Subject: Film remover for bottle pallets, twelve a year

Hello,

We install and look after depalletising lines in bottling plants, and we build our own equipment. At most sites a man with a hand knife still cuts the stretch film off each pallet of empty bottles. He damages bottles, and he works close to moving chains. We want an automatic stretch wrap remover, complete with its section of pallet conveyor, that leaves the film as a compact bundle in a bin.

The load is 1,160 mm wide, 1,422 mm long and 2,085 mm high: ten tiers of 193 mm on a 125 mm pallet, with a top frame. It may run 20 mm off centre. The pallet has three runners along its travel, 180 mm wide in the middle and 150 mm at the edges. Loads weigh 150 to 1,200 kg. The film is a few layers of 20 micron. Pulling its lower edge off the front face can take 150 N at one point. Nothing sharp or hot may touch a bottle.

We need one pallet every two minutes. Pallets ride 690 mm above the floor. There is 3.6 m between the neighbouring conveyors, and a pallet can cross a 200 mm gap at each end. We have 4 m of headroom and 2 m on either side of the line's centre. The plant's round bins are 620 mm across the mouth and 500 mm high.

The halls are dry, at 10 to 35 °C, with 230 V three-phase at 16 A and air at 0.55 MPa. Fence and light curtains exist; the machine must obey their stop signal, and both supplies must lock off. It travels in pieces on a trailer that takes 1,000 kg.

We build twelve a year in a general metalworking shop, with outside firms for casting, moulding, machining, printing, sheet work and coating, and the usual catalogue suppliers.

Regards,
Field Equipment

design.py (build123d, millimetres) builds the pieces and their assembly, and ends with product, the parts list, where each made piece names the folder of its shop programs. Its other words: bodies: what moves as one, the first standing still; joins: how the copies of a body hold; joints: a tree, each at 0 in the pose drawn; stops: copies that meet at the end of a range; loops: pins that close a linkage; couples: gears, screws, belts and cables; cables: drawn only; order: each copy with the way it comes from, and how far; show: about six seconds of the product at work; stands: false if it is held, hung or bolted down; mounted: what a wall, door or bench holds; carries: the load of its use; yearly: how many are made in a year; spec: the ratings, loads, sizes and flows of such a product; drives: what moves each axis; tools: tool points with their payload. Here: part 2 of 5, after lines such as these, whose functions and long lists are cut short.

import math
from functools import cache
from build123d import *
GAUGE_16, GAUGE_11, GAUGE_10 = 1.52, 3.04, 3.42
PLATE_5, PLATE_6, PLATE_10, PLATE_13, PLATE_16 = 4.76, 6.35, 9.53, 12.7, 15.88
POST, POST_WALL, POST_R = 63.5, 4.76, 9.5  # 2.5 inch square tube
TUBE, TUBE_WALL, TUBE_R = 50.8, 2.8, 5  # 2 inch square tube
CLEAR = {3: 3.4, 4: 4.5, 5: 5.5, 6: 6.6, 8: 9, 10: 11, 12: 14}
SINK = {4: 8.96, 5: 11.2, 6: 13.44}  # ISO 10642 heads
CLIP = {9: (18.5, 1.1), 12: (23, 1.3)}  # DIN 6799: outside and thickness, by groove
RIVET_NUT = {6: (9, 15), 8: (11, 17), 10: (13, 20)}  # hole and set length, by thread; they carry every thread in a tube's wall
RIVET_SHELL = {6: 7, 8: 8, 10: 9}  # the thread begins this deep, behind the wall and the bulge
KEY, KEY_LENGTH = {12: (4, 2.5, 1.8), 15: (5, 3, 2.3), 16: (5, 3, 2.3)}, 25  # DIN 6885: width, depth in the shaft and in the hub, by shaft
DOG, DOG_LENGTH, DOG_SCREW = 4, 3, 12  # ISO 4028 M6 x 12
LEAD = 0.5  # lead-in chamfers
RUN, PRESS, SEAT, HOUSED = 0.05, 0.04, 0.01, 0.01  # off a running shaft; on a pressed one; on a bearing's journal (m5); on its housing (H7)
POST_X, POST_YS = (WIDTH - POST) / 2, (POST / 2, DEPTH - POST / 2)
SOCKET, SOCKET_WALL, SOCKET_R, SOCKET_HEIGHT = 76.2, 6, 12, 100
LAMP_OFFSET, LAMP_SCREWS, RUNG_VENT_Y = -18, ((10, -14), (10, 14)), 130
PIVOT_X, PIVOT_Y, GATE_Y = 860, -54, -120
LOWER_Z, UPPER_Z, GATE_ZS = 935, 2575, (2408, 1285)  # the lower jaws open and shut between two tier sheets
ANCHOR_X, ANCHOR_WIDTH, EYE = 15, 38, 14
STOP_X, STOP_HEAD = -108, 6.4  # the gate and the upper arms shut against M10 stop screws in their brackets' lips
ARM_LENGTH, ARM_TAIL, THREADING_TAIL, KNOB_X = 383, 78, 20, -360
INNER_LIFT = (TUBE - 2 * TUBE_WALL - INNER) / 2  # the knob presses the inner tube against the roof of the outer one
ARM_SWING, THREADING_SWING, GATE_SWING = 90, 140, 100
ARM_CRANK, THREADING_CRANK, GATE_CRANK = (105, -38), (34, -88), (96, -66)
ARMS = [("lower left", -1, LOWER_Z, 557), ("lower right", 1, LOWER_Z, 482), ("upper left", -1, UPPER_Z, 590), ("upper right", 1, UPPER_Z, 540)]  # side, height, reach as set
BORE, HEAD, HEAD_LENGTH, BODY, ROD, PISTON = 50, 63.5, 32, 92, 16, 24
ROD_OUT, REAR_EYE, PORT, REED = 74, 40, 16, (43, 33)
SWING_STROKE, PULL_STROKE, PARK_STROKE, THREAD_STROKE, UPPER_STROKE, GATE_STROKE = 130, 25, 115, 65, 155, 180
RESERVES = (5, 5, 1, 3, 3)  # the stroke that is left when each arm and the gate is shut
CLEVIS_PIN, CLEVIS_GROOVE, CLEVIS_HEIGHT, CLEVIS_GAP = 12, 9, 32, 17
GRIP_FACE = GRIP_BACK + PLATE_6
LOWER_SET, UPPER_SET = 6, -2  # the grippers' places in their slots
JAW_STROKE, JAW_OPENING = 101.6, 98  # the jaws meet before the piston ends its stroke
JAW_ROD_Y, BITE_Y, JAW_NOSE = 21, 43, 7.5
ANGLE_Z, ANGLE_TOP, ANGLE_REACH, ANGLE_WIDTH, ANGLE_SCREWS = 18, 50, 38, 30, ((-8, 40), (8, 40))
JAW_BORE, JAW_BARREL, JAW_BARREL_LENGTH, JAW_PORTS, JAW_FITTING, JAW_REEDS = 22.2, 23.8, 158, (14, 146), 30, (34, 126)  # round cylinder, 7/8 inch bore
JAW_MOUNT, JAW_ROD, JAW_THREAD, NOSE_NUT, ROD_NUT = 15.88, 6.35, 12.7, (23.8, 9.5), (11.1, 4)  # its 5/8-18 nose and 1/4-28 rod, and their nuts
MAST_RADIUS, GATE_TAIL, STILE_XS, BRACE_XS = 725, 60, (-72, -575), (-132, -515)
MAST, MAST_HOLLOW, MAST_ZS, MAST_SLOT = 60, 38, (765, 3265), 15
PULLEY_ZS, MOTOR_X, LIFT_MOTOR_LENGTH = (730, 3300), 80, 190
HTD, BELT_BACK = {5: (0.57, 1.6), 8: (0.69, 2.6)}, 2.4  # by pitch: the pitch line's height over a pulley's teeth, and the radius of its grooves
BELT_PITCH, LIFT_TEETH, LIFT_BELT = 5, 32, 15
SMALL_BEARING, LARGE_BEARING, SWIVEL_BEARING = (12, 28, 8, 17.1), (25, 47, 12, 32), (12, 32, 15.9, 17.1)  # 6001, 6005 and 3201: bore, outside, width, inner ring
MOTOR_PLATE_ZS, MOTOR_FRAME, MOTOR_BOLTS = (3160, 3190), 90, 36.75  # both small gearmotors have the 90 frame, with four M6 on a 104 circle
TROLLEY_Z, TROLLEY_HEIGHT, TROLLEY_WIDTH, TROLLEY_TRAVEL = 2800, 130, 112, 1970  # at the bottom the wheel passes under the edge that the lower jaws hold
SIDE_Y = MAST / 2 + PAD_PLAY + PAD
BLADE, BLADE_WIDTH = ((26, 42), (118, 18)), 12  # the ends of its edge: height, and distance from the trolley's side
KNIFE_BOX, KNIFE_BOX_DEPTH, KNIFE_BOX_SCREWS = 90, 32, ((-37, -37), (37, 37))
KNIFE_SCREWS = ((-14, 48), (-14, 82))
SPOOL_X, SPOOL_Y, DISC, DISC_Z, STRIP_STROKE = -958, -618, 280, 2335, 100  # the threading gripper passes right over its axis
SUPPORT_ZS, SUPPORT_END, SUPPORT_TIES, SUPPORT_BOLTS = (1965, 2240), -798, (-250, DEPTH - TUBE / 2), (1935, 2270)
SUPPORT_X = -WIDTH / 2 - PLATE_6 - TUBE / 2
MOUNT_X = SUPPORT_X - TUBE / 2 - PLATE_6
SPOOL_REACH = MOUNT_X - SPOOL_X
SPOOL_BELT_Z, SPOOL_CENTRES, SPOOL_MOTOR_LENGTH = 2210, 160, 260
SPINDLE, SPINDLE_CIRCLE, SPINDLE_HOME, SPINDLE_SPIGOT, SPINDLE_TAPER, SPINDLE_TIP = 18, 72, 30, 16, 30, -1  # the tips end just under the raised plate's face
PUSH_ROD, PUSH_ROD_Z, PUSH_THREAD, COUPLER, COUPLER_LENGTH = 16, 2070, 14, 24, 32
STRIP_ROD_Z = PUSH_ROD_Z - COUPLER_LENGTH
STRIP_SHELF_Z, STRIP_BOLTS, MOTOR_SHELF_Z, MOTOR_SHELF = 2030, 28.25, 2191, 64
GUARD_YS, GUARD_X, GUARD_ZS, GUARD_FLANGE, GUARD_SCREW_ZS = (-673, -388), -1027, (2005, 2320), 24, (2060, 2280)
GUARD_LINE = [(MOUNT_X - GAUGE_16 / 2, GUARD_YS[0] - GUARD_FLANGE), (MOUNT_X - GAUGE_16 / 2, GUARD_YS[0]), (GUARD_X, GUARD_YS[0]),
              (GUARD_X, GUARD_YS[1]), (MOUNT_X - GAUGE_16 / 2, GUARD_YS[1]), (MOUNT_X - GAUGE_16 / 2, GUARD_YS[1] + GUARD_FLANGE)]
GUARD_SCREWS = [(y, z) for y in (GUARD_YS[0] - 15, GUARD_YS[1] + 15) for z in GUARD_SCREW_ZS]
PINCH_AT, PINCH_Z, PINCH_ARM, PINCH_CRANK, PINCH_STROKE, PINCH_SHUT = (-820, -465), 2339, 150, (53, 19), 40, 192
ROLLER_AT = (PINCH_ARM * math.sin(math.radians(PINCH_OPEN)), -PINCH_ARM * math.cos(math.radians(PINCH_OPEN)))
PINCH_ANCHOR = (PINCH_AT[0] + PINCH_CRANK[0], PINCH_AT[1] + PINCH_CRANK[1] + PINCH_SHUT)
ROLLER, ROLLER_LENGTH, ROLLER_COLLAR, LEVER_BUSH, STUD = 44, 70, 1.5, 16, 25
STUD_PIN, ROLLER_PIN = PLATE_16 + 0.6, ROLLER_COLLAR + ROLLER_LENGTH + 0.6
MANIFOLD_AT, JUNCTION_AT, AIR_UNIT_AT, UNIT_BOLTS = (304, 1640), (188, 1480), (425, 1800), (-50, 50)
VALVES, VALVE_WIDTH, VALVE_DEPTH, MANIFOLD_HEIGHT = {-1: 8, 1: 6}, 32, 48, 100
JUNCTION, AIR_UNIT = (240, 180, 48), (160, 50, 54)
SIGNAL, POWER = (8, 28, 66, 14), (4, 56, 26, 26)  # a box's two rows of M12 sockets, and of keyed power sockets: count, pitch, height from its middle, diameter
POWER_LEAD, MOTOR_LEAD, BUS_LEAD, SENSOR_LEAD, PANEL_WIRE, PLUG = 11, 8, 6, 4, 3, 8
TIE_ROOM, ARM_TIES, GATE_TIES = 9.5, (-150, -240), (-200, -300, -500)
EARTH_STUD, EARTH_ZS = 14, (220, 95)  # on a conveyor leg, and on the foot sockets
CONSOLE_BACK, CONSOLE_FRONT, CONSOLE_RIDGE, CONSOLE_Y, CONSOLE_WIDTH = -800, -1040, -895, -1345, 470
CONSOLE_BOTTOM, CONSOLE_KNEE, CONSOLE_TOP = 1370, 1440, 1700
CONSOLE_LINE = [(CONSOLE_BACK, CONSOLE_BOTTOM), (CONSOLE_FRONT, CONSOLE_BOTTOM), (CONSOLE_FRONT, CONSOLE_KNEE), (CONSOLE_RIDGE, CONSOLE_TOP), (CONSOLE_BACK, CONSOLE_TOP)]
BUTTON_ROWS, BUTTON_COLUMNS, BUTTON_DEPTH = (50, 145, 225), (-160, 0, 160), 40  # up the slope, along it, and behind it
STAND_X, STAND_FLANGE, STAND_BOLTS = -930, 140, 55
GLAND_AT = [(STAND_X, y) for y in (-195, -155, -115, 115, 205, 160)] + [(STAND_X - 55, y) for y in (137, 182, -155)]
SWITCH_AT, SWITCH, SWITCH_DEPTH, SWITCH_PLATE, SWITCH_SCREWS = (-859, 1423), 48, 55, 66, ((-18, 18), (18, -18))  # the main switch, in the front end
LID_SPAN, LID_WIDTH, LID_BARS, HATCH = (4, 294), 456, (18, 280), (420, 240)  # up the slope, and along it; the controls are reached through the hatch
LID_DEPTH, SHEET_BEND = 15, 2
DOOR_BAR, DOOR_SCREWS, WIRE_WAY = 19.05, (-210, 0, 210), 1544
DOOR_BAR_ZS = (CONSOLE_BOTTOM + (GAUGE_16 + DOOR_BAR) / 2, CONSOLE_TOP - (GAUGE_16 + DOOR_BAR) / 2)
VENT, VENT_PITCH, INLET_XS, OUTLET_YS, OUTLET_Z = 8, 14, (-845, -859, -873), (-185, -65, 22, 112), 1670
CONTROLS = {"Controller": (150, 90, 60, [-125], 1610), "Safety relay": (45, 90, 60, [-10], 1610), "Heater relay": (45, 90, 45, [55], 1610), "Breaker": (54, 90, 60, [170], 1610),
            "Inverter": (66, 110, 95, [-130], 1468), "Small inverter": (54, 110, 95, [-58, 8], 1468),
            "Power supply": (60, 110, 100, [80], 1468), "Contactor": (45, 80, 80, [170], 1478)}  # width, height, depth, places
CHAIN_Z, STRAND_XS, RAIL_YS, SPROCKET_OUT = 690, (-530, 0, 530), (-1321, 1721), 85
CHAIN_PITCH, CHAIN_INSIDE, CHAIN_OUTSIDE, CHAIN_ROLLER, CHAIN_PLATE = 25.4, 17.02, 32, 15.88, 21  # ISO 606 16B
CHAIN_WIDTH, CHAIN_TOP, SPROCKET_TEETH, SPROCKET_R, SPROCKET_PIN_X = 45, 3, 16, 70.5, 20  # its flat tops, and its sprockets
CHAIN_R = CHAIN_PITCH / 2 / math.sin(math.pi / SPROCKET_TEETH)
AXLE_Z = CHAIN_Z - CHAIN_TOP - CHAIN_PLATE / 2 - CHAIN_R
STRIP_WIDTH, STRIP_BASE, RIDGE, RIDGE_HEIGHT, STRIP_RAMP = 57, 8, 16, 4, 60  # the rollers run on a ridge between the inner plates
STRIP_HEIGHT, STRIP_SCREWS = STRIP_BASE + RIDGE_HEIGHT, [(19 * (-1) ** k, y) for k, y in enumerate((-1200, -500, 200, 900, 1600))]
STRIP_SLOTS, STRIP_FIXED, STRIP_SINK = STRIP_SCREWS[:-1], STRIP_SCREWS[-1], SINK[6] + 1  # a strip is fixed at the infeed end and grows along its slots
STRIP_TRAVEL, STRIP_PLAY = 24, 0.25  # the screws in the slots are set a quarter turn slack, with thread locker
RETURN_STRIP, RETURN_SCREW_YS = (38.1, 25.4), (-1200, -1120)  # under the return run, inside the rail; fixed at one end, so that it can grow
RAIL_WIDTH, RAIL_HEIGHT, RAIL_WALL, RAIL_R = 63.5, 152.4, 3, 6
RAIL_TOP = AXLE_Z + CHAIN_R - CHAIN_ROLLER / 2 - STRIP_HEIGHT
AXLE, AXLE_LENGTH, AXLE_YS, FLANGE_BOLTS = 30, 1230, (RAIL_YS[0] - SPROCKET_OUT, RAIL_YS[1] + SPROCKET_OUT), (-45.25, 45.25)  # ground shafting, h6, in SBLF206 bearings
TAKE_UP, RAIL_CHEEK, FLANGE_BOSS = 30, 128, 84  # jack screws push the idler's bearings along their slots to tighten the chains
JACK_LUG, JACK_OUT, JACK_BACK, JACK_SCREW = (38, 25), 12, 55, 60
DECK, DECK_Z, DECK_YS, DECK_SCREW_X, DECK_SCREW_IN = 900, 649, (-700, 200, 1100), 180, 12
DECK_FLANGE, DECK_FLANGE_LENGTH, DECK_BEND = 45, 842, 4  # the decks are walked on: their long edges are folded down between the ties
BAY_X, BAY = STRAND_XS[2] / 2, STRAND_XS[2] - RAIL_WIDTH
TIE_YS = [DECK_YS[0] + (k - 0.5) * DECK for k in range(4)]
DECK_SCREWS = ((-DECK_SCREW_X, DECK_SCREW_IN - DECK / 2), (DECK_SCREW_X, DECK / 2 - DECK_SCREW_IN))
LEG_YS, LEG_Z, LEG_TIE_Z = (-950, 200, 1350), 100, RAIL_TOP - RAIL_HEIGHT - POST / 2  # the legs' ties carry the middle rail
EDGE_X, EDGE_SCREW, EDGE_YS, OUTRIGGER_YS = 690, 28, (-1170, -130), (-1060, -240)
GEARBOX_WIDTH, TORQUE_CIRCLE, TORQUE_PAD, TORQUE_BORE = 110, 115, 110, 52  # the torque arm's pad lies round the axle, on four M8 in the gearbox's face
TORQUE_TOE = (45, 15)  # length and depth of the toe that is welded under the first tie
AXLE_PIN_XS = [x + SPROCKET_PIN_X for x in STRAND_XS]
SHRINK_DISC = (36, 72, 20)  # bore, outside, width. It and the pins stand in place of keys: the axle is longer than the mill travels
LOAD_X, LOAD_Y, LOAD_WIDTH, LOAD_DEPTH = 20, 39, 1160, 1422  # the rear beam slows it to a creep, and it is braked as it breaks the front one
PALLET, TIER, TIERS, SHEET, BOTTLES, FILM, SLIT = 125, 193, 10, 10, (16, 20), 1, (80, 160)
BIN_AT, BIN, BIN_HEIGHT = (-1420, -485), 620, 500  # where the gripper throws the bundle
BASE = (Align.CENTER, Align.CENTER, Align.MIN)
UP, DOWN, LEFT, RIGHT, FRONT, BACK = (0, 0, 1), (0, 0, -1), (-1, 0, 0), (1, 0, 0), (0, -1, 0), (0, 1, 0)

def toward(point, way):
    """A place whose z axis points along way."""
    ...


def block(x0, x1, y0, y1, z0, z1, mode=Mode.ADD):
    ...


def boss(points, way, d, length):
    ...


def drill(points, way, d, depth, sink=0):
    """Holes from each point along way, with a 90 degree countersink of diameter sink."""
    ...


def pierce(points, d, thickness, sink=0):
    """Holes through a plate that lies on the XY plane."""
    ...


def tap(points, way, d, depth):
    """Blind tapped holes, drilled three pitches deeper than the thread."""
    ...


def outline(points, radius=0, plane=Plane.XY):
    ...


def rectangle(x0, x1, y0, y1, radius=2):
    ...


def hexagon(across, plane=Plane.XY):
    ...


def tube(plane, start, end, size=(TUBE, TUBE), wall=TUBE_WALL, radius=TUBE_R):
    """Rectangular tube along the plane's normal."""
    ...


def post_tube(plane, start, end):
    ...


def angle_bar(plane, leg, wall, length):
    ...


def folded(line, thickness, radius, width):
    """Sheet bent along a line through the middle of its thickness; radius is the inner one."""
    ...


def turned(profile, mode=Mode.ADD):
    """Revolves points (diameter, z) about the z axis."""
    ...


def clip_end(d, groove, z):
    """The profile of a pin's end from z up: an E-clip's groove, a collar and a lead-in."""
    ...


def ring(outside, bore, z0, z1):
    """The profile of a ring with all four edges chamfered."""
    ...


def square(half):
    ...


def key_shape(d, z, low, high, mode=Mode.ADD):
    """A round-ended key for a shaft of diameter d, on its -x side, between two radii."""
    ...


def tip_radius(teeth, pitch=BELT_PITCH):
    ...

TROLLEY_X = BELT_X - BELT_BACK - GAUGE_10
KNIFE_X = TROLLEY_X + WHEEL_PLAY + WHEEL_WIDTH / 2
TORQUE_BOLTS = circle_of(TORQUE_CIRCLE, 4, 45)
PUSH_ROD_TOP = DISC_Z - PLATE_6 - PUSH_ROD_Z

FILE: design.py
def make_push_rod():
    journal, shoulder, top = SWIVEL_BEARING[0] + SEAT, PUSH_ROD_TOP - SWIVEL_BEARING[2], PUSH_ROD_TOP - 0.2
    with BuildPart() as rod:
        turned([(0, -PUSH_THREAD), (8, -PUSH_THREAD), (10, 1 - PUSH_THREAD), (10, -3), (7.8, -3), (7.8, 0), (PUSH_ROD, 0), (PUSH_ROD, shoulder), (journal, shoulder), (journal, top - LEAD), (journal - 1, top), (0, top)])
        tap([(0, 0, top)], DOWN, 8, 17)
    return rod.part


def make_spooler_guard():
    with BuildPart() as guard:
        folded(GUARD_LINE, GAUGE_16, SHEET_BEND, GUARD_ZS[1] - GUARD_ZS[0])
        drill([(MOUNT_X, y, z - sum(GUARD_ZS) / 2) for y, z in GUARD_SCREWS], LEFT, CLEAR[5], GAUGE_16)
    return guard.part


def make_guard_lid():
    """Keeps the film out of the belt; its notch, which lies under the stripper plate, lets the guard slide off."""
    with BuildPart() as lid:
        with BuildSketch():
            add(rectangle(GUARD_X, MOUNT_X, *GUARD_YS, 2.5))
            with Locations((SPOOL_X + SPOOL_REACH, SPOOL_Y)):
                SlotCenterToCenter(2 * SPOOL_REACH, SPINDLE_CIRCLE + SPINDLE + 6, mode=Mode.SUBTRACT)
        extrude(amount=GAUGE_16)
    return lid.part


def make_pinch_shelf():
    with BuildPart() as shelf:
        extrude(rectangle(SUPPORT_X - 12, PINCH_ANCHOR[0] + 20, PINCH_AT[1] - 25, PINCH_ANCHOR[1] + 25, 8), PLATE_6)
        pierce([PINCH_AT, PINCH_ANCHOR], CLEAR[8], PLATE_6)
    return shelf.part


STUD_HEIGHT = PINCH_Z - SUPPORT_ZS[1] - PLATE_6


def make_pinch_stud():
    with BuildPart() as stud:
        turned([(0, -STUD_HEIGHT), (STUD - 1, -STUD_HEIGHT), (STUD, LEAD - STUD_HEIGHT), (STUD, 0), (CLEVIS_PIN - RUN, 0), *clip_end(CLEVIS_PIN - RUN, CLEVIS_GROOVE, STUD_PIN)])
        tap([(0, 0, -STUD_HEIGHT)], UP, 8, 17)
    return stud.part


def make_pinch_lever():
    with BuildPart() as lever:
        with BuildSketch():
            for x, y in (ROLLER_AT, PINCH_CRANK):
                with Locations((x / 2, y / 2)):
                    SlotCenterToCenter(math.hypot(x, y), 2 * EYE, rotation=math.degrees(math.atan2(y, x)))
            Circle(EYE + 3)
        extrude(amount=PLATE_16)
        pierce([(0, 0)], LEVER_BUSH, PLATE_16, LEVER_BUSH + 2 * LEAD)
        pierce([ROLLER_AT, PINCH_CRANK], CLEVIS_PIN, PLATE_16, CLEVIS_PIN + 2 * LEAD)
    return lever.part


def make_lever_bush():
    with BuildPart() as bush:
        turned(ring(LEVER_BUSH + PRESS, CLEVIS_PIN, 0, PLATE_16))
    return bush.part


def make_roller_axle():
    spigot, journal = CLEVIS_PIN + PRESS, CLEVIS_PIN - 2 * RUN
    with BuildPart() as axle:
        turned([(0, -15), (spigot - 1, -15), (spigot, -14), (spigot, 0), (18, 0), (18, ROLLER_COLLAR), (journal, ROLLER_COLLAR), *clip_end(journal, CLEVIS_GROOVE, ROLLER_PIN)])
    return axle.part


def make_pinch_roller():
    with BuildPart() as roller:
        turned(ring(ROLLER, CLEVIS_PIN, 0, ROLLER_LENGTH))
    return roller.part


# Console; its shell is drawn with y up and z toward the viewer

SLOPE = Vector(CONSOLE_RIDGE - CONSOLE_FRONT, CONSOLE_TOP - CONSOLE_KNEE).normalized()
SLOPE_OUT = Vector(-SLOPE.Y, SLOPE.X)
SLOPE_FACE = Plane(Vector(CONSOLE_FRONT, CONSOLE_KNEE) + SLOPE_OUT * (GAUGE_16 / 2), x_dir=UP, z_dir=SLOPE_OUT)
BUTTONS, LID_SCREWS = [(x, up) for up in BUTTON_ROWS for x in BUTTON_COLUMNS], [(x, up) for up in LID_BARS for x in DOOR_SCREWS]
HATCH_AT = SLOPE_FACE.from_local_coords((0, sum(LID_BARS) / 2))
CONSOLE_UNDERSIDE = CONSOLE_BOTTOM - GAUGE_16 / 2


def control_screws(name):
    _, height, _, ys, z = CONTROLS[name]
    return [(y, z + way * (height / 2 + 6)) for y in ys for way in (-1, 1)]


def make_console_shell():
    with BuildPart() as shell:
        folded(CONSOLE_LINE, GAUGE_16, SHEET_BEND, CONSOLE_WIDTH)
        with BuildSketch(SLOPE_FACE.shift_origin(HATCH_AT)):
            RectangleRounded(*HATCH, 6)
        extrude(amount=-GAUGE_16, mode=Mode.SUBTRACT)
        drill([SLOPE_FACE.from_local_coords(p) for p in LID_SCREWS], -SLOPE_OUT, CLEAR[5], GAUGE_16)
        drill([(STAND_X + x, CONSOLE_UNDERSIDE, z) for x, z in square(STAND_BOLTS)], BACK, CLEAR[6], GAUGE_16)
        drill([(x, CONSOLE_UNDERSIDE, -y) for x, y in GLAND_AT], BACK, 20.5, GAUGE_16)
        drill([(x, CONSOLE_UNDERSIDE, STAND_FLANGE / 2 + k * VENT_PITCH) for x in INLET_XS for k in range(1, 11)], BACK, VENT, GAUGE_16)
    return shell.part


def make_console_lid():
    """A tray that stands on its rim, at z = 0."""
    length, wall, corner = LID_SPAN[1] - LID_SPAN[0], GAUGE_16 / 2, GAUGE_16 + SHEET_BEND
    with BuildPart() as lid:
        for span, width, way in ((LID_WIDTH, length, RIGHT), (length, LID_WIDTH, BACK)):
            with BuildSketch(Plane((0, sum(LID_SPAN) / 2, 0), x_dir=way, z_dir=Vector(way).cross(Vector(UP)))):
                with BuildLine():
                    FilletPolyline((wall - span / 2, 0), (wall - span / 2, LID_DEPTH + wall), (span / 2 - wall, LID_DEPTH + wall), (span / 2 - wall, 0), radius=SHEET_BEND + wall)
                trace(line_width=GAUGE_16)
            extrude(amount=width / 2 - corner, both=True)
        pierce(BUTTONS, 22.5, LID_DEPTH + GAUGE_16)  # IEC 60947-5-1 panel holes
        pierce(LID_SCREWS, CLEAR[5], LID_DEPTH + GAUGE_16)
    return lid.part


def make_console_end():
    with BuildPart() as end:
        extrude(outline(CONSOLE_LINE, 2.5), GAUGE_16, dir=UP)
    return end.part


def make_switch_end():
    x, z = SWITCH_AT
    with BuildPart() as end:
        add(make_console_end())
        pierce([SWITCH_AT], 12, GAUGE_16)
        pierce([(x + dx, z + dz) for dx, dz in SWITCH_SCREWS], CLEAR[4], GAUGE_16)
    return end.part


def make_door_bar():
    with BuildPart() as bar:
        block(-PLATE_6 / 2, PLATE_6 / 2, -CONSOLE_WIDTH / 2 + 5, CONSOLE_WIDTH / 2 - 5, -DOOR_BAR / 2, DOOR_BAR / 2)
        drill([(PLATE_6 / 2, y, 0) for y in DOOR_SCREWS], LEFT, 5, PLATE_6)
    return bar.part


def make_console_back():
    with BuildPart() as back:
        with BuildSketch():
            add(rectangle(-CONSOLE_WIDTH / 2, CONSOLE_WIDTH / 2, CONSOLE_BOTTOM, CONSOLE_TOP))
            with Locations(*[(y, OUTLET_Z) for y in OUTLET_YS]):
                SlotOverall(60, VENT, mode=Mode.SUBTRACT)
        extrude(amount=GAUGE_11)
        pierce([(y, z) for y in DOOR_SCREWS for z in DOOR_BAR_ZS], CLEAR[5], GAUGE_11)
        pierce([p for name in CONTROLS for p in control_screws(name)], 3, GAUGE_11)
    return back.part


def make_stand_post():
    with BuildPart() as post:
        post_tube(Plane.XY, PLATE_13, CONSOLE_UNDERSIDE - PLATE_6)
    return post.part


def make_stand_flange():
    with BuildPart() as flange:
        extrude(rectangle(-STAND_FLANGE / 2, STAND_FLANGE / 2, -STAND_FLANGE / 2, STAND_FLANGE / 2, 6), PLATE_6)
        pierce(square(STAND_BOLTS), 6, PLATE_6)
        pierce([(0, 0)], 10, PLATE_6)  # vent
    return flange.part


# Conveyor


def make_chain_rail():
    with BuildPart() as rail:
        tube(Plane.ZX, *RAIL_YS, (RAIL_HEIGHT, RAIL_WIDTH), RAIL_WALL, RAIL_R)
        drill([(x, y, RAIL_HEIGHT / 2) for x, y in STRIP_SCREWS], DOWN, RIVET_NUT[6][0], RAIL_WALL)
        drill([(0, y, -RAIL_HEIGHT / 2) for y in RETURN_SCREW_YS], UP, CLEAR[6], RAIL_WALL)
    return rail.part


STRIP_HALF = [(STRIP_WIDTH / 2, 0), (STRIP_WIDTH / 2, STRIP_BASE), (RIDGE / 2, STRIP_BASE), (RIDGE / 2, STRIP_HEIGHT)]
STRIP_SECTION = STRIP_HALF + [(-x, z) for x, z in reversed(STRIP_HALF)]


def ramp_ends():
    """Mitres both ends of a strip that lies on z = 0, to lead the chain on."""
    for y, way in zip(RAIL_YS, (1, -1)):
        split(bisect_by=Plane((0, y, 0), z_dir=(0, way, -math.tan(math.radians(STRIP_RAMP)))), keep=Keep.TOP)


def make_wear_strip():
    with BuildPart() as strip:
        extrude(outline(STRIP_SECTION, plane=Plane.XZ.offset(-RAIL_YS[0])), RAIL_YS[1] - RAIL_YS[0], dir=BACK)
        ramp_ends()
        pierce([STRIP_FIXED], CLEAR[6], STRIP_BASE, STRIP_SINK)
        for width, depth, taper in ((CLEAR[6], STRIP_BASE, 0), (STRIP_SINK, (STRIP_SINK - CLEAR[6]) / 2, 45)):
            with BuildSketch(Plane.XY.offset(STRIP_BASE)):
                with Locations(*STRIP_SLOTS):
                    SlotCenterToCenter(STRIP_TRAVEL, width, rotation=90)
            extrude(amount=-depth, taper=taper, mode=Mode.SUBTRACT)
    return strip.part


def make_return_strip():
    width, height = RETURN_STRIP
    with BuildPart() as strip:
        block(-width / 2, width / 2, *RAIL_YS, 0, height)
        ramp_ends()
        tap([(0, y, 0) for y in RETURN_SCREW_YS], UP, 6, 19)
    return strip.part


def make_jack_lug():
    with BuildPart() as lug:
        extrude(rectangle(0, JACK_LUG[1], -JACK_LUG[0] / 2, JACK_LUG[0] / 2), PLATE_13)
        pierce([(JACK_OUT, 0)], 10, PLATE_13)
    return lug.part


def make_rail_cheek():
    with BuildPart() as cheek:
        with BuildSketch():
            add(rectangle(-2 * SPROCKET_OUT, 80, -RAIL_CHEEK / 2, RAIL_CHEEK / 2, 12))
            for z, d in ((0, AXLE + 6), *[(z, CLEAR[10]) for z in FLANGE_BOLTS]):
                with Locations((TAKE_UP / 2 - 5, z)):
                    SlotCenterToCenter(TAKE_UP, d, mode=Mode.SUBTRACT)
        extrude(amount=PLATE_6)
    return cheek.part


def make_rail_tie():
    with BuildPart() as tie:
        tube(Plane.YZ, -BAY / 2, BAY / 2)
        drill([(-DECK_SCREW_X, DECK_SCREW_IN, TUBE / 2), (DECK_SCREW_X, -DECK_SCREW_IN, TUBE / 2)], DOWN, RIVET_NUT[6][0], TUBE_WALL)
    return tie.part


def make_deck_plate():
    width, middle, low = BAY - 4, GAUGE_11 / 2, GAUGE_11 - DECK_FLANGE
    side = width / 2 - middle
    with BuildPart() as deck:
        with BuildSketch(Plane.XZ):
            with BuildLine():
                FilletPolyline((-side, low), (-side, middle), (side, middle), (side, low), radius=DECK_BEND + middle)
            trace(line_width=GAUGE_11)
        extrude(amount=DECK_FLANGE_LENGTH / 2, both=True)
        with BuildSketch():
            RectangleRounded(width - 2 * (DECK_BEND + GAUGE_11), DECK - 2, 3)
        extrude(amount=GAUGE_11)
        with BuildSketch(), Locations((0, -DECK / 2 + 45)):
            SlotOverall(60, 22)
        extrude(amount=GAUGE_11, mode=Mode.SUBTRACT)
        pierce(DECK_SCREWS, CLEAR[6], GAUGE_11)
    return deck.part


def make_conveyor_leg():
    with BuildPart() as leg:
        post_tube(Plane.XY, LEG_Z, RAIL_TOP - RAIL_HEIGHT)
    return leg.part


def make_leg_plate():
    with BuildPart() as plate:
        extrude(rectangle(-SOCKET / 2, SOCKET / 2, -SOCKET / 2, SOCKET / 2, 6), PLATE_16)
        pierce([(0, 0)], 16, PLATE_16)
    return plate.part


def make_leg_tie():
    with BuildPart() as tie:
        post_tube(Plane.YZ, -STRAND_XS[2] + POST / 2, STRAND_XS[2] - POST / 2)
        drill([(0, 0, -POST / 2)], UP, 5, POST_WALL)  # vent
    return tie.part


def make_outrigger():
    with BuildPart() as stub:
        tube(Plane.YZ, STRAND_XS[2] + RAIL_WIDTH / 2, EDGE_X - PLATE_5 - 2)
        drill([(EDGE_X - EDGE_SCREW, 0, TUBE / 2)], DOWN, RIVET_NUT[6][0], TUBE_WALL)
    return stub.part


def make_edge_guard():
    middle = sum(EDGE_YS) / 2
    with BuildPart() as guard:
        angle_bar(Plane.ZX.offset(EDGE_YS[0] - middle), TUBE, PLATE_5, EDGE_YS[1] - EDGE_YS[0])
        drill([(EDGE_SCREW, y - middle, 0) for y in OUTRIGGER_YS], UP, CLEAR[6], PLATE_5)
    return guard.part


def make_conveyor_axle():
    with BuildPart() as axle:
        boss([(-AXLE_LENGTH / 2, 0, 0)], RIGHT, AXLE, AXLE_LENGTH)
        drill([(x, 0, AXLE / 2) for x in AXLE_PIN_XS], DOWN, 8, AXLE)
    return axle.part


def make_torque_arm():
    root, top, half = AXLE_YS[0] - TIE_YS[0] + TUBE / 2, DECK_Z - AXLE_Z - 6, TORQUE_PAD / 2
    toe, under = root - TORQUE_TOE[0], DECK_Z - TUBE - AXLE_Z
    with BuildPart() as arm:
        extrude(outline([(root, top), (root, under), (toe, under), (toe, under - TORQUE_TOE[1]), (root, -half), (half, -half), (half, half), (-half, half)], 3), PLATE_6)
        pierce([(0, 0)], AXLE + 22, PLATE_6)
        pierce(TORQUE_BOLTS, CLEAR[8], PLATE_6)
    return arm.part


# Standard parts


def shank(d, length):
    tip = min(0.12 * d, 0.6)
    return [(0, -length), (d - 2 * tip, -length), (d, tip - length)]


def key_socket(across, top, depth):
    extrude(hexagon(across, Plane.XY.offset(top)), -depth, mode=Mode.SUBTRACT)


@cache
def make_cap_screw(d, length):
    head, key = {4: (7, 3), 5: (8.5, 4), 6: (10, 5), 8: (13, 6), 10: (16, 8)}[d]
    with BuildPart() as screw:
        turned([*shank(d, length), (d, 0), (head, 0), (head, 0.9 * d), (head - 0.2 * d, d), (0, d)])
        key_socket(key, d, 0.55 * d)
    return screw.part


@cache
def make_button_screw(d, length):
    head, height, key = {3: (5.7, 1.65, 2), 4: (7.6, 2.2, 2.5), 5: (9.5, 2.75, 3), 6: (10.5, 3.3, 4), 8: (14, 4.4, 5)}[d]
    with BuildPart() as screw:
        turned([*shank(d, length), (d, 0), (head, 0), (head, 0.15 * height), (0.8 * head, 0.65 * height), (0.5 * head, height), (0, height)])
        key_socket(key, height, 0.6 * height)
    return screw.part


@cache
def make_sunk_screw(d, length):
    with BuildPart() as screw:
        turned([*shank(d, length), (d, (d - SINK[d]) / 2), (SINK[d], 0), (0, 0)])
        key_socket({4: 2.5, 5: 3, 6: 4}[d], 0, 0.44 * d)
    return screw.part


@cache
def make_set_screw(d, length):
    with BuildPart() as screw:
        turned([*shank(d, length), (d, 0), (0, 0)])
        key_socket(d / 2, 0, 0.5 * d)
    return screw.part


def make_dog_screw():
    with BuildPart() as screw:
        turned([(0, -DOG_SCREW), (DOG, -DOG_SCREW), (DOG, DOG_LENGTH - DOG_SCREW), (6, DOG_LENGTH - DOG_SCREW), (6, 0), (0, 0)])
        key_socket(3, 0, 3)
    return screw.part


def make_rivet_nut(d):
    """Flush-headed; the bulge that setting raises behind the wall is left out."""
    hole, length = RIVET_NUT[d]
    with BuildPart() as nut:
        turned([(d, -length), (hole, -length), (hole, 0), (d + 1, 0), (d + 1, -RIVET_SHELL[d]), (d, -RIVET_SHELL[d])])
    return nut.part


def make_key(d):
    width, depth, _ = KEY[d]
    with BuildPart() as key:
        key_shape(d, 0, d / 2 - depth, d / 2 - depth + width)
    return key.part


def make_earth_stud():
    with BuildPart() as stud:
        turned([(0, 0), (12, 0), (12, 3), (6, 3), (6, EARTH_STUD), (0, EARTH_STUD)])
        extrude(hexagon(10, Plane.XY.offset(3)), 5)
    return stud.part


def make_cable_tie():
    """Round a tube along z, with room for hoses or leads on its +y side."""
    with BuildPart() as tie:
        for out, mode in ((1.2, Mode.ADD), (0, Mode.SUBTRACT)):
            half, top = TUBE / 2 + out, TUBE / 2 + TIE_ROOM + out
            extrude(rectangle(-half, half, -half, top, TUBE_R + out), 2.4, both=True, mode=mode)
    return tie.part


def make_hex_bolt(d, length):
    with BuildPart() as bolt:
        turned([*shank(d, length), (d, 0), (0, 0)])
        extrude(hexagon(1.6 * d), 0.64 * d)
    return bolt.part


def make_shoulder_screw():
    with BuildPart() as screw:
        turned([*shank(6, 11), (6, 0), (7.97, 0), (7.97, 16), (13, 16), (13, 21.5), (0, 21.5)])
        key_socket(4, 21.5, 3)
    return screw.part


def make_nut(d, across, height, collar=0):
    with BuildPart() as nut:
        extrude(hexagon(across), height)
        if collar:
            boss([(0, 0, height)], UP, 0.9 * across, collar)
        pierce([(0, 0)], d, height + collar)
    return nut.part


def make_ring(bore, outside, height):
    with BuildPart() as part:
        turned([(bore, 0), (outside, 0), (outside, height), (bore, height)])
    return part.part


def make_e_clip(groove):
    outside, thickness = CLIP[groove]
    with BuildPart() as clip:
        add(make_ring(groove, outside, thickness))
        block(0, outside, -0.42 * groove, 0.42 * groove, 0, thickness, Mode.SUBTRACT)
    return clip.part


def make_spring_pin():
    """As driven in, with its slit shut."""
    with BuildPart() as pin:
        turned(ring(8 + PRESS, 5, 0, 50))
    return pin.part


def make_inner_ring(bearing):
    bore, _, width, land = bearing
    return make_ring(bore, land, width)


def make_outer_ring(bearing):
    _, outside, width, land = bearing
    with BuildPart() as part:
        turned([(land + 0.1, 0.3), (outside - 5, 0.3), (outside - 5, 0), (outside, 0), (outside, width), (outside - 5, width), (outside - 5, width - 0.3), (land + 0.1, width - 0.3)])
    return part.part


def swivel_ring(face, gap):
    """A ring of the double-row bearing, from its face to the two rows of balls, which are drawn as a collar on the inner ring."""
    _, outside, width, land = SWIVEL_BEARING
    with BuildPart() as part:
        turned([(face, 0), (land + gap, 0), (land + gap, 3 - gap / 2), (outside - 6 + gap, 3 - gap / 2), (outside - 6 + gap, width - 3 + gap / 2), (land + gap, width - 3 + gap / 2), (land + gap, width), (face, width)])
    return part.part


def make_swivel_inner_ring():
    return swivel_ring(SWIVEL_BEARING[0], 0)


def make_swivel_outer_ring():
    return swivel_ring(SWIVEL_BEARING[1], 0.1)


def make_slot_nut():
    with BuildPart() as nut:
        extrude(outline([(-7, -2.2), (-7, -4.6), (-4.4, -7.6), (4.4, -7.6), (7, -4.6), (7, -2.2), (3.8, -2.2), (3.8, -0.3), (-3.8, -0.3), (-3.8, -2.2)], plane=Plane.XZ), 10, both=True)
        drill([(0, 0, 0)], DOWN, 6, 9)
    return nut.part


def make_star_knob():
    with BuildPart() as knob:
        with BuildSketch(Plane.XY.offset(22)):
            Circle(23)
            with PolarLocations(24, 8):
                Circle(6, mode=Mode.SUBTRACT)
        extrude(amount=13)
        turned([(0, 0), (8.8, 0), (10, 0.6), (10, 15), (20, 15), (20, 22), (0, 22)])
    return knob.part


def make_tube_plug():
    inside = TUBE - 2 * TUBE_WALL + 0.04
    with BuildPart() as plug:
        extrude(rectangle(-TUBE / 2, TUBE / 2, -TUBE / 2, TUBE / 2, TUBE_R), 8)
        extrude(rectangle(-inside / 2, inside / 2, -inside / 2, inside / 2, TUBE_R - TUBE_WALL), -14)
        block(-19, 19, -19, 19, -14, 4, Mode.SUBTRACT)
    return plug.part


# Air cylinders; they lie along x, with their ports up


def barrel(back, way, stroke):
    """A tie-rod cylinder from its cap at x = back, whose rod leaves toward way."""
    length, along = BODY + stroke, (way, 0, 0)
    for x in (back + way * HEAD_LENGTH / 2, back + way * (length - HEAD_LENGTH / 2)):
        block(x - HEAD_LENGTH / 2, x + HEAD_LENGTH / 2, -HEAD / 2, HEAD / 2, -HEAD / 2, HEAD / 2)
        boss([(x, 0, HEAD / 2)], UP, 14, PORT)
    for x in (back + way * REED[0], back + way * (length - REED[0])):
        block(x - 10, x + 10, -5, 5, -REED[1], -26)  # reed switches
    boss([(back, 0, 0)], along, BORE + 6, length)
    boss([(back, y, z) for y, z in square(24.5)], along, 6, length)
    boss([(back + way * length, 0, 0)], along, 26, 20)
    drill([(back + way * (BODY - PISTON) / 2, 0, 0)], along, BORE, stroke + PISTON)
    drill([(back + way * length / 2, 0, 0)], along, ROD + 0.1, length)


def clevis(length):
    """A fork round a pin at the origin, whose root lies at x = length."""
    way = math.copysign(1, length)
    block(0, length, -12, 12, -CLEVIS_HEIGHT / 2, CLEVIS_HEIGHT / 2)
    boss([(0, 0, -CLEVIS_HEIGHT / 2)], UP, 24, CLEVIS_HEIGHT)
    block(-way * 13, way * 26, -13, 13, -CLEVIS_GAP / 2, CLEVIS_GAP / 2, Mode.SUBTRACT)
    drill([(0, 0, -CLEVIS_HEIGHT / 2)], UP, CLEVIS_PIN, CLEVIS_HEIGHT)


def make_paired_barrel(long, short):
    with BuildPart() as pair:
        barrel(0, 1, long)
        barrel(0, -1, short)
    return pair.part


def make_single_barrel(stroke):
    with BuildPart() as single:
        clevis(REAR_EYE)
        barrel(REAR_EYE, 1, stroke)
    return single.part


def make_piston_rod(stroke):
    piston = ROD_OUT + (BODY - PISTON) / 2 + stroke
    with BuildPart() as rod:
        clevis(-44)
        extrude(hexagon(22, Plane.YZ.offset(-44)), -7)
        boss([(-44, 0, 0)], LEFT, ROD, piston - 44)
        boss([(-piston, 0, 0)], LEFT, BORE - 0.1, PISTON)
    return rod.part


PINCH_PORTS = (32, 78 + PINCH_STROKE)


def make_pinch_barrel():
    with BuildPart() as body:
        boss([(0, 0, -PLATE_16 / 2)], UP, 24, PLATE_16)
        block(0, 20, -10, 10, -PLATE_16 / 2, PLATE_16 / 2)
        boss([(20, 0, 0)], RIGHT, 32, 70 + PINCH_STROKE)
        boss([(x, 0, 12) for x in PINCH_PORTS], UP, 11, PORT)
        drill([(0, 0, -PLATE_16 / 2)], UP, CLEVIS_PIN, PLATE_16)
        drill([(45, 0, 0)], RIGHT, 25, 20 + PINCH_STROKE)
        drill([(45, 0, 0)], RIGHT, 10.1, 100)
    return body.part


def make_pinch_rod():
    with BuildPart() as rod:
        clevis(-44)
        boss([(-44, 0, 0)], LEFT, 10, PINCH_SHUT - 100)
        boss([(45 - PINCH_SHUT, 0, 0)], RIGHT, 24.9, 20)
    return rod.part


def make_jaw_barrel():
    """A nose-mounted round cylinder standing on z = 0, with its fittings toward +x and its reed switches toward -x."""
    top = 34 + JAW_STROKE
    with BuildPart() as body:
        turned([(JAW_ROD + 0.1, -JAW_THREAD), (JAW_MOUNT, -JAW_THREAD), (JAW_MOUNT, 0), (JAW_BARREL, 0), (JAW_BARREL, JAW_BARREL_LENGTH), (0, JAW_BARREL_LENGTH), (0, top), (JAW_BORE, top), (JAW_BORE, 22), (JAW_ROD + 0.1, 22)])
        boss([(8, 0, z) for z in JAW_PORTS], RIGHT, 11, JAW_FITTING - 8)
        for z in JAW_REEDS:
            block(-JAW_BARREL / 2 - 6, -JAW_BORE / 2 - 0.3, -3, 3, z - 11, z + 11)
    return body.part


def make_jaw_rod():
    piston = JAW_OPENING + ANGLE_Z + GAUGE_11 + 22
    with BuildPart() as rod:
        turned([*shank(JAW_ROD, JAW_THREAD), (JAW_ROD, piston), (JAW_BORE - 0.1, piston), (JAW_BORE - 0.1, piston + 12), (0, piston + 12)])
    return rod.part


STRIP_LENGTH, STRIP_TOP = STRIP_STROKE + 72, STRIP_SHELF_Z - PLATE_10
STRIP_PORTS = ((-14, -14), (14, 14 - STRIP_LENGTH))


def make_stripper_barrel():
    """A compact cylinder, 63 bore (ISO 21287), that hangs from z = 0."""
    with BuildPart() as body:
        extrude(rectangle(-38, 38, -38, 38, 7), -STRIP_LENGTH)
        boss([(x, 38, z) for x, z in STRIP_PORTS], BACK, 14, 20)
        drill([(0, 0, -26)], DOWN, 63, STRIP_STROKE + 20)
        drill([(0, 0, 0)], DOWN, PUSH_ROD + 0.1, 30)
        tap([(x, y, 0) for x, y in square(STRIP_BOLTS)], DOWN, 8, 14)
    return body.part


def make_stripper_rod():
    piston = STRIP_TOP - STRIP_ROD_Z - 26 - STRIP_STROKE
    with BuildPart() as rod:
        turned([(0, piston - 20), (62.9, piston - 20), (62.9, piston), (PUSH_ROD, piston), (PUSH_ROD, 0), (0, 0)])
        tap([(0, 0, 0)], DOWN, 10, 18)
    return rod.part

def make_rod_coupler():
    """A floating joint, standing on the piston rod; it takes up 0.5 of offset and 5 degrees of tilt."""
    with BuildPart() as coupler:
        turned([*shank(10, PUSH_THREAD), (10, 0), (17, 0), (17, 5), (COUPLER, 5), (COUPLER, COUPLER_LENGTH - 8), (17, COUPLER_LENGTH - 8), (17, COUPLER_LENGTH), (0, COUPLER_LENGTH)])
        drill([(0, 0, COUPLER_LENGTH)], DOWN, 10, PUSH_THREAD + 2)
    return coupler.part


# Belts, chains and motors


def pulley_hub(teeth, pitch):
    return min(round(2 * tip_radius(teeth, pitch)) - 6, 50)


def make_pulley(teeth, bore, width, pitch=BELT_PITCH):
    """A flanged HTD pulley whose teeth are centred on z = 0: with a keyway and a set screw's thread, or on the hollow shaft with two threads for dog screws."""
    tip, half, hub = tip_radius(teeth, pitch), width / 2 + 0.5, pulley_hub(teeth, pitch)
    with BuildPart() as pulley:
        with BuildSketch():
            Circle(tip)
            with PolarLocations(tip - 0.5, teeth):
                Circle(HTD[pitch][1], mode=Mode.SUBTRACT)
        extrude(amount=half, both=True)
        boss([(0, 0, half), (0, 0, -half - 1)], UP, 2 * tip + 7, 1)
        boss([(0, 0, half)], UP, hub, 13)
        drill([(0, 0, -half - 1)], UP, bore, 2 * half + 14)
        if bore in KEY:
            block(0, -bore / 2 - KEY[bore][2], -KEY[bore][0] / 2, KEY[bore][0] / 2, -half - 1, half + 13, Mode.SUBTRACT)
        for way, d in [(RIGHT, 5)] if bore in KEY else [(RIGHT, 6), (BACK, 6)]:
            drill([(0, 0, half + 7)], way, d, hub)
    return pulley.part


def make_belt(teeth, centres, width, pitch=BELT_PITCH):
    """A toothed belt round pulleys at x = 0 and x = centres; its teeth are left plain."""
    with BuildPart() as belt:
        with BuildSketch(), Locations((centres / 2, 0)):
            SlotCenterToCenter(centres, 2 * (tip_radius(teeth, pitch) + BELT_BACK))
            SlotCenterToCenter(centres, 2 * tip_radius(teeth, pitch), mode=Mode.SUBTRACT)
        extrude(amount=width / 2, both=True)
    return belt.part


def make_lift_motor():
    """A worm gearmotor with brake: its face on z = 0, its shaft up, its motor toward -y."""
    with BuildPart() as motor:
        extrude(rectangle(-MOTOR_FRAME / 2, MOTOR_FRAME / 2, -MOTOR_FRAME / 2, MOTOR_FRAME / 2, 6), -62)
        boss([(0, -MOTOR_FRAME / 2, -31)], FRONT, 62, 110)
        boss([(0, -LIFT_MOTOR_LENGTH, -31)], BACK, 54, 35)
        drill([(0, 0, 0)], DOWN, 12.1, 40)
        tap([(x, y, 0) for x, y in square(MOTOR_BOLTS)], DOWN, 6, 14)
    return motor.part


def make_motor_shaft(d, length):
    with BuildPart() as shaft:
        turned([(0, -40), (d - RUN, -40), (d - RUN, length - LEAD), (d - 1, length), (0, length)])
        key_shape(d, length - KEY_LENGTH / 2 - 2, 0, d / 2 - KEY[d][1] + KEY[d][0])
    return shaft.part


def make_spooler_motor():
    with BuildPart() as motor:
        extrude(rectangle(-MOTOR_FRAME / 2, MOTOR_FRAME / 2, -MOTOR_FRAME / 2, MOTOR_FRAME / 2, 6), -70)
        turned([(0, -70), (88, -70), (88, -190), (90, -190), (90, 6 - SPOOL_MOTOR_LENGTH), (80, -SPOOL_MOTOR_LENGTH), (0, -SPOOL_MOTOR_LENGTH)])  # its brake sits in the end
        drill([(0, 0, 0)], DOWN, 15.1, 40)
        tap([(x, y, 0) for x, y in square(MOTOR_BOLTS)], DOWN, 6, 14)
    return motor.part


def make_conveyor_motor():
    """A hollow-shaft helical-worm gearmotor about the x axis, with its motor and brake hanging down."""
    with BuildPart() as motor:
        extrude(outline([(-65, -110), (65, -110), (65, 55), (-65, 55)], 14, Plane.YZ), GEARBOX_WIDTH / 2, both=True)
        turned([(0, -110), (160, -110), (160, -122), (140, -122), (140, -300), (150, -300), (150, -360), (120, -375), (0, -375)])
        block(-40, 40, -105, -60, -230, -150)
        drill([(-GEARBOX_WIDTH / 2, 0, 0)], RIGHT, 48.1, GEARBOX_WIDTH)
        tap([(-GEARBOX_WIDTH / 2, y, z) for y, z in TORQUE_BOLTS], RIGHT, 8, 16)
    return motor.part


def make_hollow_shaft():
    """With the shrink disc, whose five screws squeeze its end onto the axle all round; drawn as tightened."""
    (neck, disc, width), seat = SHRINK_DISC, GEARBOX_WIDTH / 2 + 4
    with BuildPart() as shaft:
        boss([(-GEARBOX_WIDTH / 2, 0, 0)], RIGHT, 48, GEARBOX_WIDTH)
        boss([(0, 0, 0)], RIGHT, neck, seat)
        boss([(seat, 0, 0)], RIGHT, disc, width)
        with BuildSketch(Plane.YZ.offset(seat + width)), PolarLocations((neck + disc) / 4, 5):
            RegularPolygon(5, 6, major_radius=False)
        extrude(amount=4)
        drill([(-GEARBOX_WIDTH / 2, 0, 0)], RIGHT, AXLE + RUN, GEARBOX_WIDTH / 2 + seat)
        drill([(seat, 0, 0)], RIGHT, AXLE - 2 * PRESS, width)
    return shaft.part


def make_sprocket():
    with BuildPart() as sprocket:
        with BuildSketch(Plane.YZ):
            Circle(SPROCKET_R)
            with PolarLocations(CHAIN_R, SPROCKET_TEETH):
                Circle(CHAIN_ROLLER / 2 + 0.2, mode=Mode.SUBTRACT)
        extrude(amount=8, both=True)
        boss([(-8, 0, 0)], RIGHT, 50, 38)
        drill([(-8, 0, 0)], RIGHT, AXLE + RUN, 38)
        drill([(SPROCKET_PIN_X, 0, 25)], DOWN, 8, 50)
    return sprocket.part


def make_chain():
    """Flat tops, side plates and rollers, each drawn as one band; the rollers are left out on the sprockets."""
    centres, plates = AXLE_YS[1] - AXLE_YS[0], CHAIN_R + CHAIN_PLATE / 2
    with BuildPart() as chain:
        for width, outer, inner in ((CHAIN_WIDTH, plates + CHAIN_TOP, plates), (CHAIN_OUTSIDE, plates, plates - CHAIN_PLATE)):
            with BuildSketch(Plane.YZ):
                SlotCenterToCenter(centres, 2 * outer)
                SlotCenterToCenter(centres, 2 * inner, mode=Mode.SUBTRACT)
            extrude(amount=width / 2, both=True)
        with BuildSketch(Plane.YZ):
            SlotCenterToCenter(centres, 2 * CHAIN_R - CHAIN_ROLLER)
            with Locations((-centres / 2, 0), (centres / 2, 0)):
                Circle(SPROCKET_R)
        extrude(amount=CHAIN_INSIDE / 2, both=True, mode=Mode.SUBTRACT)
    return chain.part


def make_flange_housing():
    with BuildPart() as housing:
        extrude(outline([(0, -64), (34, -25), (34, 25), (0, 64), (-34, 25), (-34, -25)], 14), 12, dir=UP)
        boss([(0, 0, 0)], UP, FLANGE_BOSS, 12)
        boss([(0, 0, 0)], UP, 70, 21)
        pierce([(0, 0)], 45.1, 21)
        pierce([(0, y) for y in FLANGE_BOLTS], 12, 12)
    return housing.part


def make_flange_insert():
    with BuildPart() as insert:
        turned([(AXLE + RUN, 3), (45, 3), (45, 33), (AXLE + RUN, 33)])
        drill([(0, 0, 27)], BACK, 6, 25)
    return insert.part


def make_levelling_foot():
    with BuildPart() as foot:
        turned([(0, 0), (90, 0), (90, 8), (30, 20), (16, 20), (16, LEG_Z + 30), (0, LEG_Z + 30)])
        extrude(hexagon(22, Plane.XY.offset(20)), 12)
        pierce([(0, 33)], CLEAR[10], 20)  # for an M10 floor anchor
    return foot.part


# Electrics and air


def make_sensor():
    """A block sensor on one M6 screw. It senses at its +x end; the home switch and the light beams work above that end."""
    with BuildPart() as sensor:
        extrude(rectangle(-8, 23, -10, 10), 16)
        pierce([(0, 0)], CLEAR[6], 16)
        drill([(0, 0, 16)], DOWN, 11, 9)
    return sensor.part


def blade_line(inset):
    """The blade's edge, or a line beside it."""
    return [(-z, out - inset) for z, out in BLADE]


def make_knife_holder():
    """The hot knife's ceramic body, on the trolley's side at z = 0; x as on the mast, y down."""
    with BuildPart() as holder:
        extrude(outline([(-z, 0) for z, _ in BLADE] + blade_line(BLADE_WIDTH)[::-1], plane=Plane.YZ.offset(KNIFE_X)), 7, both=True)
        block(KNIFE_X, -7, -92, -38, 0, 5)
        pierce([(x, -z) for x, z in KNIFE_SCREWS], CLEAR[4], 5)
    return holder.part


def make_knife_blade():
    with BuildPart() as blade:
        extrude(outline(blade_line(BLADE_WIDTH) + blade_line(0)[::-1], plane=Plane.YZ.offset(KNIFE_X)), 0.6, both=True)
        chamfer(blade.edges().sort_by(Axis.Z).filter_by(lambda e: e.length > 80)[-2:], 0.5)
    return blade.part


def make_knife_box():
    with BuildPart() as box:
        extrude(rectangle(-KNIFE_BOX / 2, KNIFE_BOX / 2, -KNIFE_BOX / 2, KNIFE_BOX / 2, 6), -KNIFE_BOX_DEPTH)
        drill([(x, y, 0) for x, y in KNIFE_BOX_SCREWS], DOWN, CLEAR[4], KNIFE_BOX_DEPTH)
        drill([(0, 0, -KNIFE_BOX_DEPTH)], UP, 58, 6)
    return box.part


def make_knife_dial():
    return make_ring(26, 58, 10)


def make_lamp_pole():
    with BuildPart() as pole:
        extrude(rectangle(LAMP_OFFSET - 13, 22, -24, 24, 6), 6)
        with Locations((LAMP_OFFSET, 0, 6)):
            Cylinder(11, 140, align=BASE)
        block(LAMP_OFFSET - 15, LAMP_OFFSET + 17, -15, 15, 32, 78)  # the pole's swivel
        boss([(LAMP_OFFSET + 17, 0, 55)], RIGHT, 20, 10)
        boss([(LAMP_OFFSET, 0, 130)], UP, 56, 35)
        pierce(LAMP_SCREWS, CLEAR[5], 6)
    return pole.part


def make_lamp_lens():
    with BuildPart() as lens:
        turned([(0, 0), (56, 0), (56, 57), (50, 60), (0, 60)])
    return lens.part


def panel_unit(width, height, depth):
    """A unit on the valve panel: its back on z = 0, x along the leg, y up."""
    extrude(rectangle(-width / 2, width / 2, -height / 2, height / 2, 4), depth)
    tap([(x, 0, 0) for x in UNIT_BOLTS], UP, 5, 10)


def make_manifold(valves):
    with BuildPart() as manifold:
        panel_unit(valves * VALVE_WIDTH + 70, MANIFOLD_HEIGHT, 20)
        with Locations((0, 0, 20)), GridLocations(VALVE_WIDTH, 0, valves, 1):
            Box(VALVE_WIDTH - 3, 90, VALVE_DEPTH - 30, align=BASE)
        boss([((k + 0.5 - valves) * VALVE_WIDTH / 2, 0, VALVE_DEPTH - 10) for k in range(2 * valves)], UP, 12, 10)
    return manifold.part


def socket_at(row, k):
    """The kth socket of a row, from the box's middle."""
    count, pitch, height, _ = row
    return (k + 0.5 - count / 2) * pitch, height


def make_junction_box():
    with BuildPart() as box:
        panel_unit(*JUNCTION)
        for row in (SIGNAL, POWER):
            boss([(x, way * y, JUNCTION[2]) for x, y in (socket_at(row, k) for k in range(row[0])) for way in (-1, 1)], UP, row[3], PLUG)
    return box.part


def make_air_unit():
    with BuildPart() as unit:
        panel_unit(*AIR_UNIT)
        boss([(x, -25, 27) for x in (-52, 0)], FRONT, 42, 70)
        boss([(x, 25, 27) for x in (0, 52)], BACK, 34, 45)
    return unit.part


def make_control(name):
    """A control unit on the console's back: its lugs on z = 0, its body toward -z."""
    width, height, depth, _, _ = CONTROLS[name]
    with BuildPart() as unit:
        extrude(rectangle(-width / 2, width / 2, -height / 2, height / 2), -depth)
        block(-8, 8, -height / 2 - 12, height / 2 + 12, -3, 0)
        drill([(0, way * (height / 2 + 6), 0) for way in (-1, 1)], DOWN, CLEAR[3], 3)
    return unit.part


def make_button(head, height):
    with BuildPart() as button:
        turned([(0, -BUTTON_DEPTH), (20, -BUTTON_DEPTH), (20, -12), (22, -12), (22, 0), (30, 0), (30, 8), (head - 4, 8), (head, 11), (head, height - 3), (head - 8, height), (0, height)])
    return button.part


def make_main_switch():
    """Behind the wall, with its face on z = 0 and its shaft through the wall."""
    with BuildPart() as switch:
        extrude(rectangle(-SWITCH / 2, SWITCH / 2, -SWITCH / 2, SWITCH / 2, 3), -SWITCH_DEPTH)
        boss([(0, 0, 0)], UP, 8, 12)
        tap([(x, y, 0) for x, y in SWITCH_SCREWS], DOWN, 4, 9)
    return switch.part


def make_switch_handle():
    """A rotary handle on its plate, with an eye for a padlock."""
    with BuildPart() as handle:
        extrude(rectangle(-SWITCH_PLATE / 2, SWITCH_PLATE / 2, -SWITCH_PLATE / 2, SWITCH_PLATE / 2, 6), 4)
        boss([(0, 0, 4)], UP, 40, 12)
        block(-7, 7, -28, 28, 4, 32)
        drill([(-7, 20, 24)], RIGHT, 8, 14)
        drill([(0, 0, 0)], UP, 8.2, 12)
        pierce(SWITCH_SCREWS, CLEAR[4], 4)
    return handle.part


def make_gland():
    with BuildPart() as gland:
        turned([(0, -9), (20, -9), (20, 0), (23, 0), (23, 20), (17, 26), (0, 26)])
        extrude(hexagon(24), 5)
        drill([(0, 0, -9)], UP, 12, 35)
    return gland.part


# What the machine works on


def make_pallet():
    with BuildPart() as pallet:
        extrude(rectangle(-LOAD_WIDTH / 2, LOAD_WIDTH / 2, -LOAD_DEPTH / 2, LOAD_DEPTH / 2, 15), PALLET)
        with Locations((0, 0, 22)), GridLocations(520, 0, 2, 1):
            Box(340, LOAD_DEPTH, 70, align=BASE, mode=Mode.SUBTRACT)
    return pallet.part


def make_tier_sheet():
    with BuildPart() as sheet:
        extrude(rectangle(-LOAD_WIDTH / 2, LOAD_WIDTH / 2, -LOAD_DEPTH / 2, LOAD_DEPTH / 2, 15), SHEET)
    return sheet.part


def make_bottle_tier():
    """The outer row of a tier's bottles, round one block for the rest."""
    across, deep = BOTTLES
    dx, dy, height = (LOAD_WIDTH - 88) / (across - 1), (LOAD_DEPTH - 88) / (deep - 1), TIER - SHEET
    with BuildPart() as bottle:
        turned([(0, 0), (68, 0), (68, 115), (28, 158), (28, height), (0, height)])
    with BuildPart() as tier:
        Box(dx * (across - 1) - 20, dy * (deep - 1) - 20, height, align=BASE)
        with Locations(*[((i - (across - 1) / 2) * dx, (j - (deep - 1) / 2) * dy) for i in range(across) for j in range(deep) if i in (0, across - 1) or j in (0, deep - 1)]):
            add(bottle.part)
    return tier.part


def make_top_frame():
    with BuildPart() as frame:
        extrude(rectangle(-LOAD_WIDTH / 2, LOAD_WIDTH / 2, -LOAD_DEPTH / 2, LOAD_DEPTH / 2, 15), 20)
        block(65 - LOAD_WIDTH / 2, LOAD_WIDTH / 2 - 65, 65 - LOAD_DEPTH / 2, LOAD_DEPTH / 2 - 65, 0, 20, Mode.SUBTRACT)
    return frame.part


def make_film():
    with BuildPart() as film:
        tube(Plane.XY, 0, TIER - SHEET, (LOAD_WIDTH, LOAD_DEPTH), FILM, 15)
        block(SLIT[0] - LOAD_X, SLIT[1] - LOAD_X, -LOAD_DEPTH, 0, 0, TIER, Mode.SUBTRACT)
    return film.part


def make_waste_bin():
    with BuildPart() as tub:
        turned([(0, 0), (BIN - 80, 0), (BIN + 4, BIN_HEIGHT - 30), (BIN + 34, BIN_HEIGHT - 30), (BIN + 34, BIN_HEIGHT), (BIN, BIN_HEIGHT), (BIN - 86, 4), (0, 4)])
    return tub.part


# Places


def frame(origin, z_dir, x_dir):
    return Plane(origin, x_dir=x_dir, z_dir=z_dir).location


def upright(y, x=0, z=0):
    """For a plate that stands across the conveyor; its thickness runs toward -y."""
    return frame((x, y, z), FRONT, RIGHT)


def sideways(x, y=0, z=0, way=1):
    """For a plate that stands along the conveyor; its thickness runs toward way in x."""
    return frame((x, y, z), (way, 0, 0), (0, way, 0))


def spot(place, x=0, y=0, z=0):
    return tuple((place * Pos(x, y, z)).position)


def heading(place, way):
    return tuple(Vector(spot(place, *way)) - place.position)


def station(side, y, z):
    """A pivot, with x outboard and y back; the left one is the right one turned over."""
    return Pos(side * PIVOT_X, y, z) * Rot(0, 90 - 90 * side, 0)


class Linkage:
    """A cylinder between its anchor on the bracket and the crank. It is full long, pin to pin, with its rods out, and reserve less when the arm is shut."""

    def __init__(self, pivot, pin, full, reserve, angle=0):
        self.lug = pivot * Pos(ANCHOR_X, pin[1] + math.sqrt((full - reserve) ** 2 - (pin[0] - ANCHOR_X) ** 2))
        self.anchor, self.pin = spot(self.lug), spot(pivot * Rot(0, 0, angle), *pin)
        self.axis = tuple((Vector(self.pin) - Vector(self.anchor)).normalized())
        self.out = full - math.dist(self.pin, self.anchor)
        self.tail, self.nose = frame(self.anchor, UP, self.axis), frame(self.pin, UP, self.axis)


SIDES, FLIP = (-1, 1), Rot(180, 0, 0)
POSTS = [(side * POST_X, y) for side in SIDES for y in POST_YS]
ARM_PIVOTS = [station(side, PIVOT_Y, z) for _, side, z, _ in ARMS]
GATE_PIVOTS = [station(1, GATE_Y, z) for z in GATE_ZS]
BRACKETS = ARM_PIVOTS + [station(1, PIVOT_Y, z) for z in GATE_ZS]
HINGES = [Pos(spot(pivot)) for pivot in ARM_PIVOTS + GATE_PIVOTS]
ARM_TUBES = [Pos(side * PIVOT_X, PIVOT_Y, z) * Rot(0, 0, 90 - 90 * side) for _, side, z, _ in ARMS]
GRIPPERS = [Pos(side * (PIVOT_X - reach), PIVOT_Y, z + INNER_LIFT) for _, side, z, reach in ARMS]
HEADS = [gripper * Pos(0, LOWER_SET if z == LOWER_Z else UPPER_SET) for gripper, (_, _, z, _) in zip(GRIPPERS, ARMS)]
GUIDES = [head * Pos(0, GRIP_FACE) for head in HEADS]
JAWS = [guide * Pos(0, 0, -JAW_OPENING - PLATE_6) for guide in GUIDES]
JAW_CYLINDERS = [guide * Pos(0, JAW_ROD_Y, ANGLE_Z + GAUGE_11) * Rot(0, 0, 90 - 90 * side) for guide, (_, side, _, _) in zip(GUIDES, ARMS)]

STROKES, SHORT_STROKES = (SWING_STROKE, SWING_STROKE, PARK_STROKE, UPPER_STROKE, GATE_STROKE), (PULL_STROKE, PULL_STROKE, THREAD_STROKE)
CRANKS, TAILS = (ARM_CRANK, ARM_CRANK, THREADING_CRANK, ARM_CRANK, GATE_CRANK), (ARM_TAIL, ARM_TAIL, THREADING_TAIL, ARM_TAIL)
LINKS = [Linkage(ARM_PIVOTS[k], CRANKS[k], 2 * (ROD_OUT + BODY + STROKES[k] + short), RESERVES[k]) for k, short in enumerate(SHORT_STROKES)]
LINKS += [Linkage(pivot, CRANKS[k], REAR_EYE + BODY + ROD_OUT + 2 * STROKES[k], RESERVES[k], angle) for k, pivot, angle in ((3, ARM_PIVOTS[3], 0), (4, GATE_PIVOTS[0], GATE_SWING))]
STOPS = [pivot * toward((STOP_X, TUBE / 2 + STOP_HEAD, 0), FRONT) for pivot in (*ARM_PIVOTS[2:], GATE_PIVOTS[0])]
PAIRS = [link.tail * Pos(ROD_OUT + BODY + 2 * short, 0) for link, short in zip(LINKS, SHORT_STROKES)]
PINCH = Pos(*PINCH_AT, PINCH_Z)
PINCH_TAIL = frame((*PINCH_ANCHOR, PINCH_Z + PLATE_16 / 2), UP, FRONT)
PINCH_NOSE, PINCH_BARREL = PINCH_TAIL * Pos(PINCH_SHUT, 0), PINCH_TAIL * FLIP  # its ports look down, out of the way of the film and the threading arm's hoses
CLEVISES = [place for link in LINKS for place in (link.tail, link.nose)] + [PINCH_NOSE]

GATE = Pos(PIVOT_X, GATE_Y) * Rot(0, 0, GATE_SWING)
MAST_AT = GATE * Pos(-MAST_RADIUS, 0)
TROLLEY = MAST_AT * Pos(0, 0, TROLLEY_Z)
TROLLEY_FACE = TROLLEY * sideways(TROLLEY_X - PLATE_10)
TROLLEY_MIDDLE = TROLLEY_FACE * Pos(0, TROLLEY_HEIGHT / 2)
KNIFE = TROLLEY * Pos(0, SIDE_Y + PLATE_10) * Rot(-90, 0, 0)
CHEEKS = [MAST_AT * frame((-MAST_SLOT, side * MAST / 2, z), (0, side, 0), (-side * way, 0, 0)) for z, way in zip(PULLEY_ZS, SIDES) for side in SIDES]
LIFT_PULLEYS = [MAST_AT * frame((-MAST_SLOT, 0, z), FRONT, (0, 0, way)) for z, way in zip(PULLEY_ZS, SIDES)]
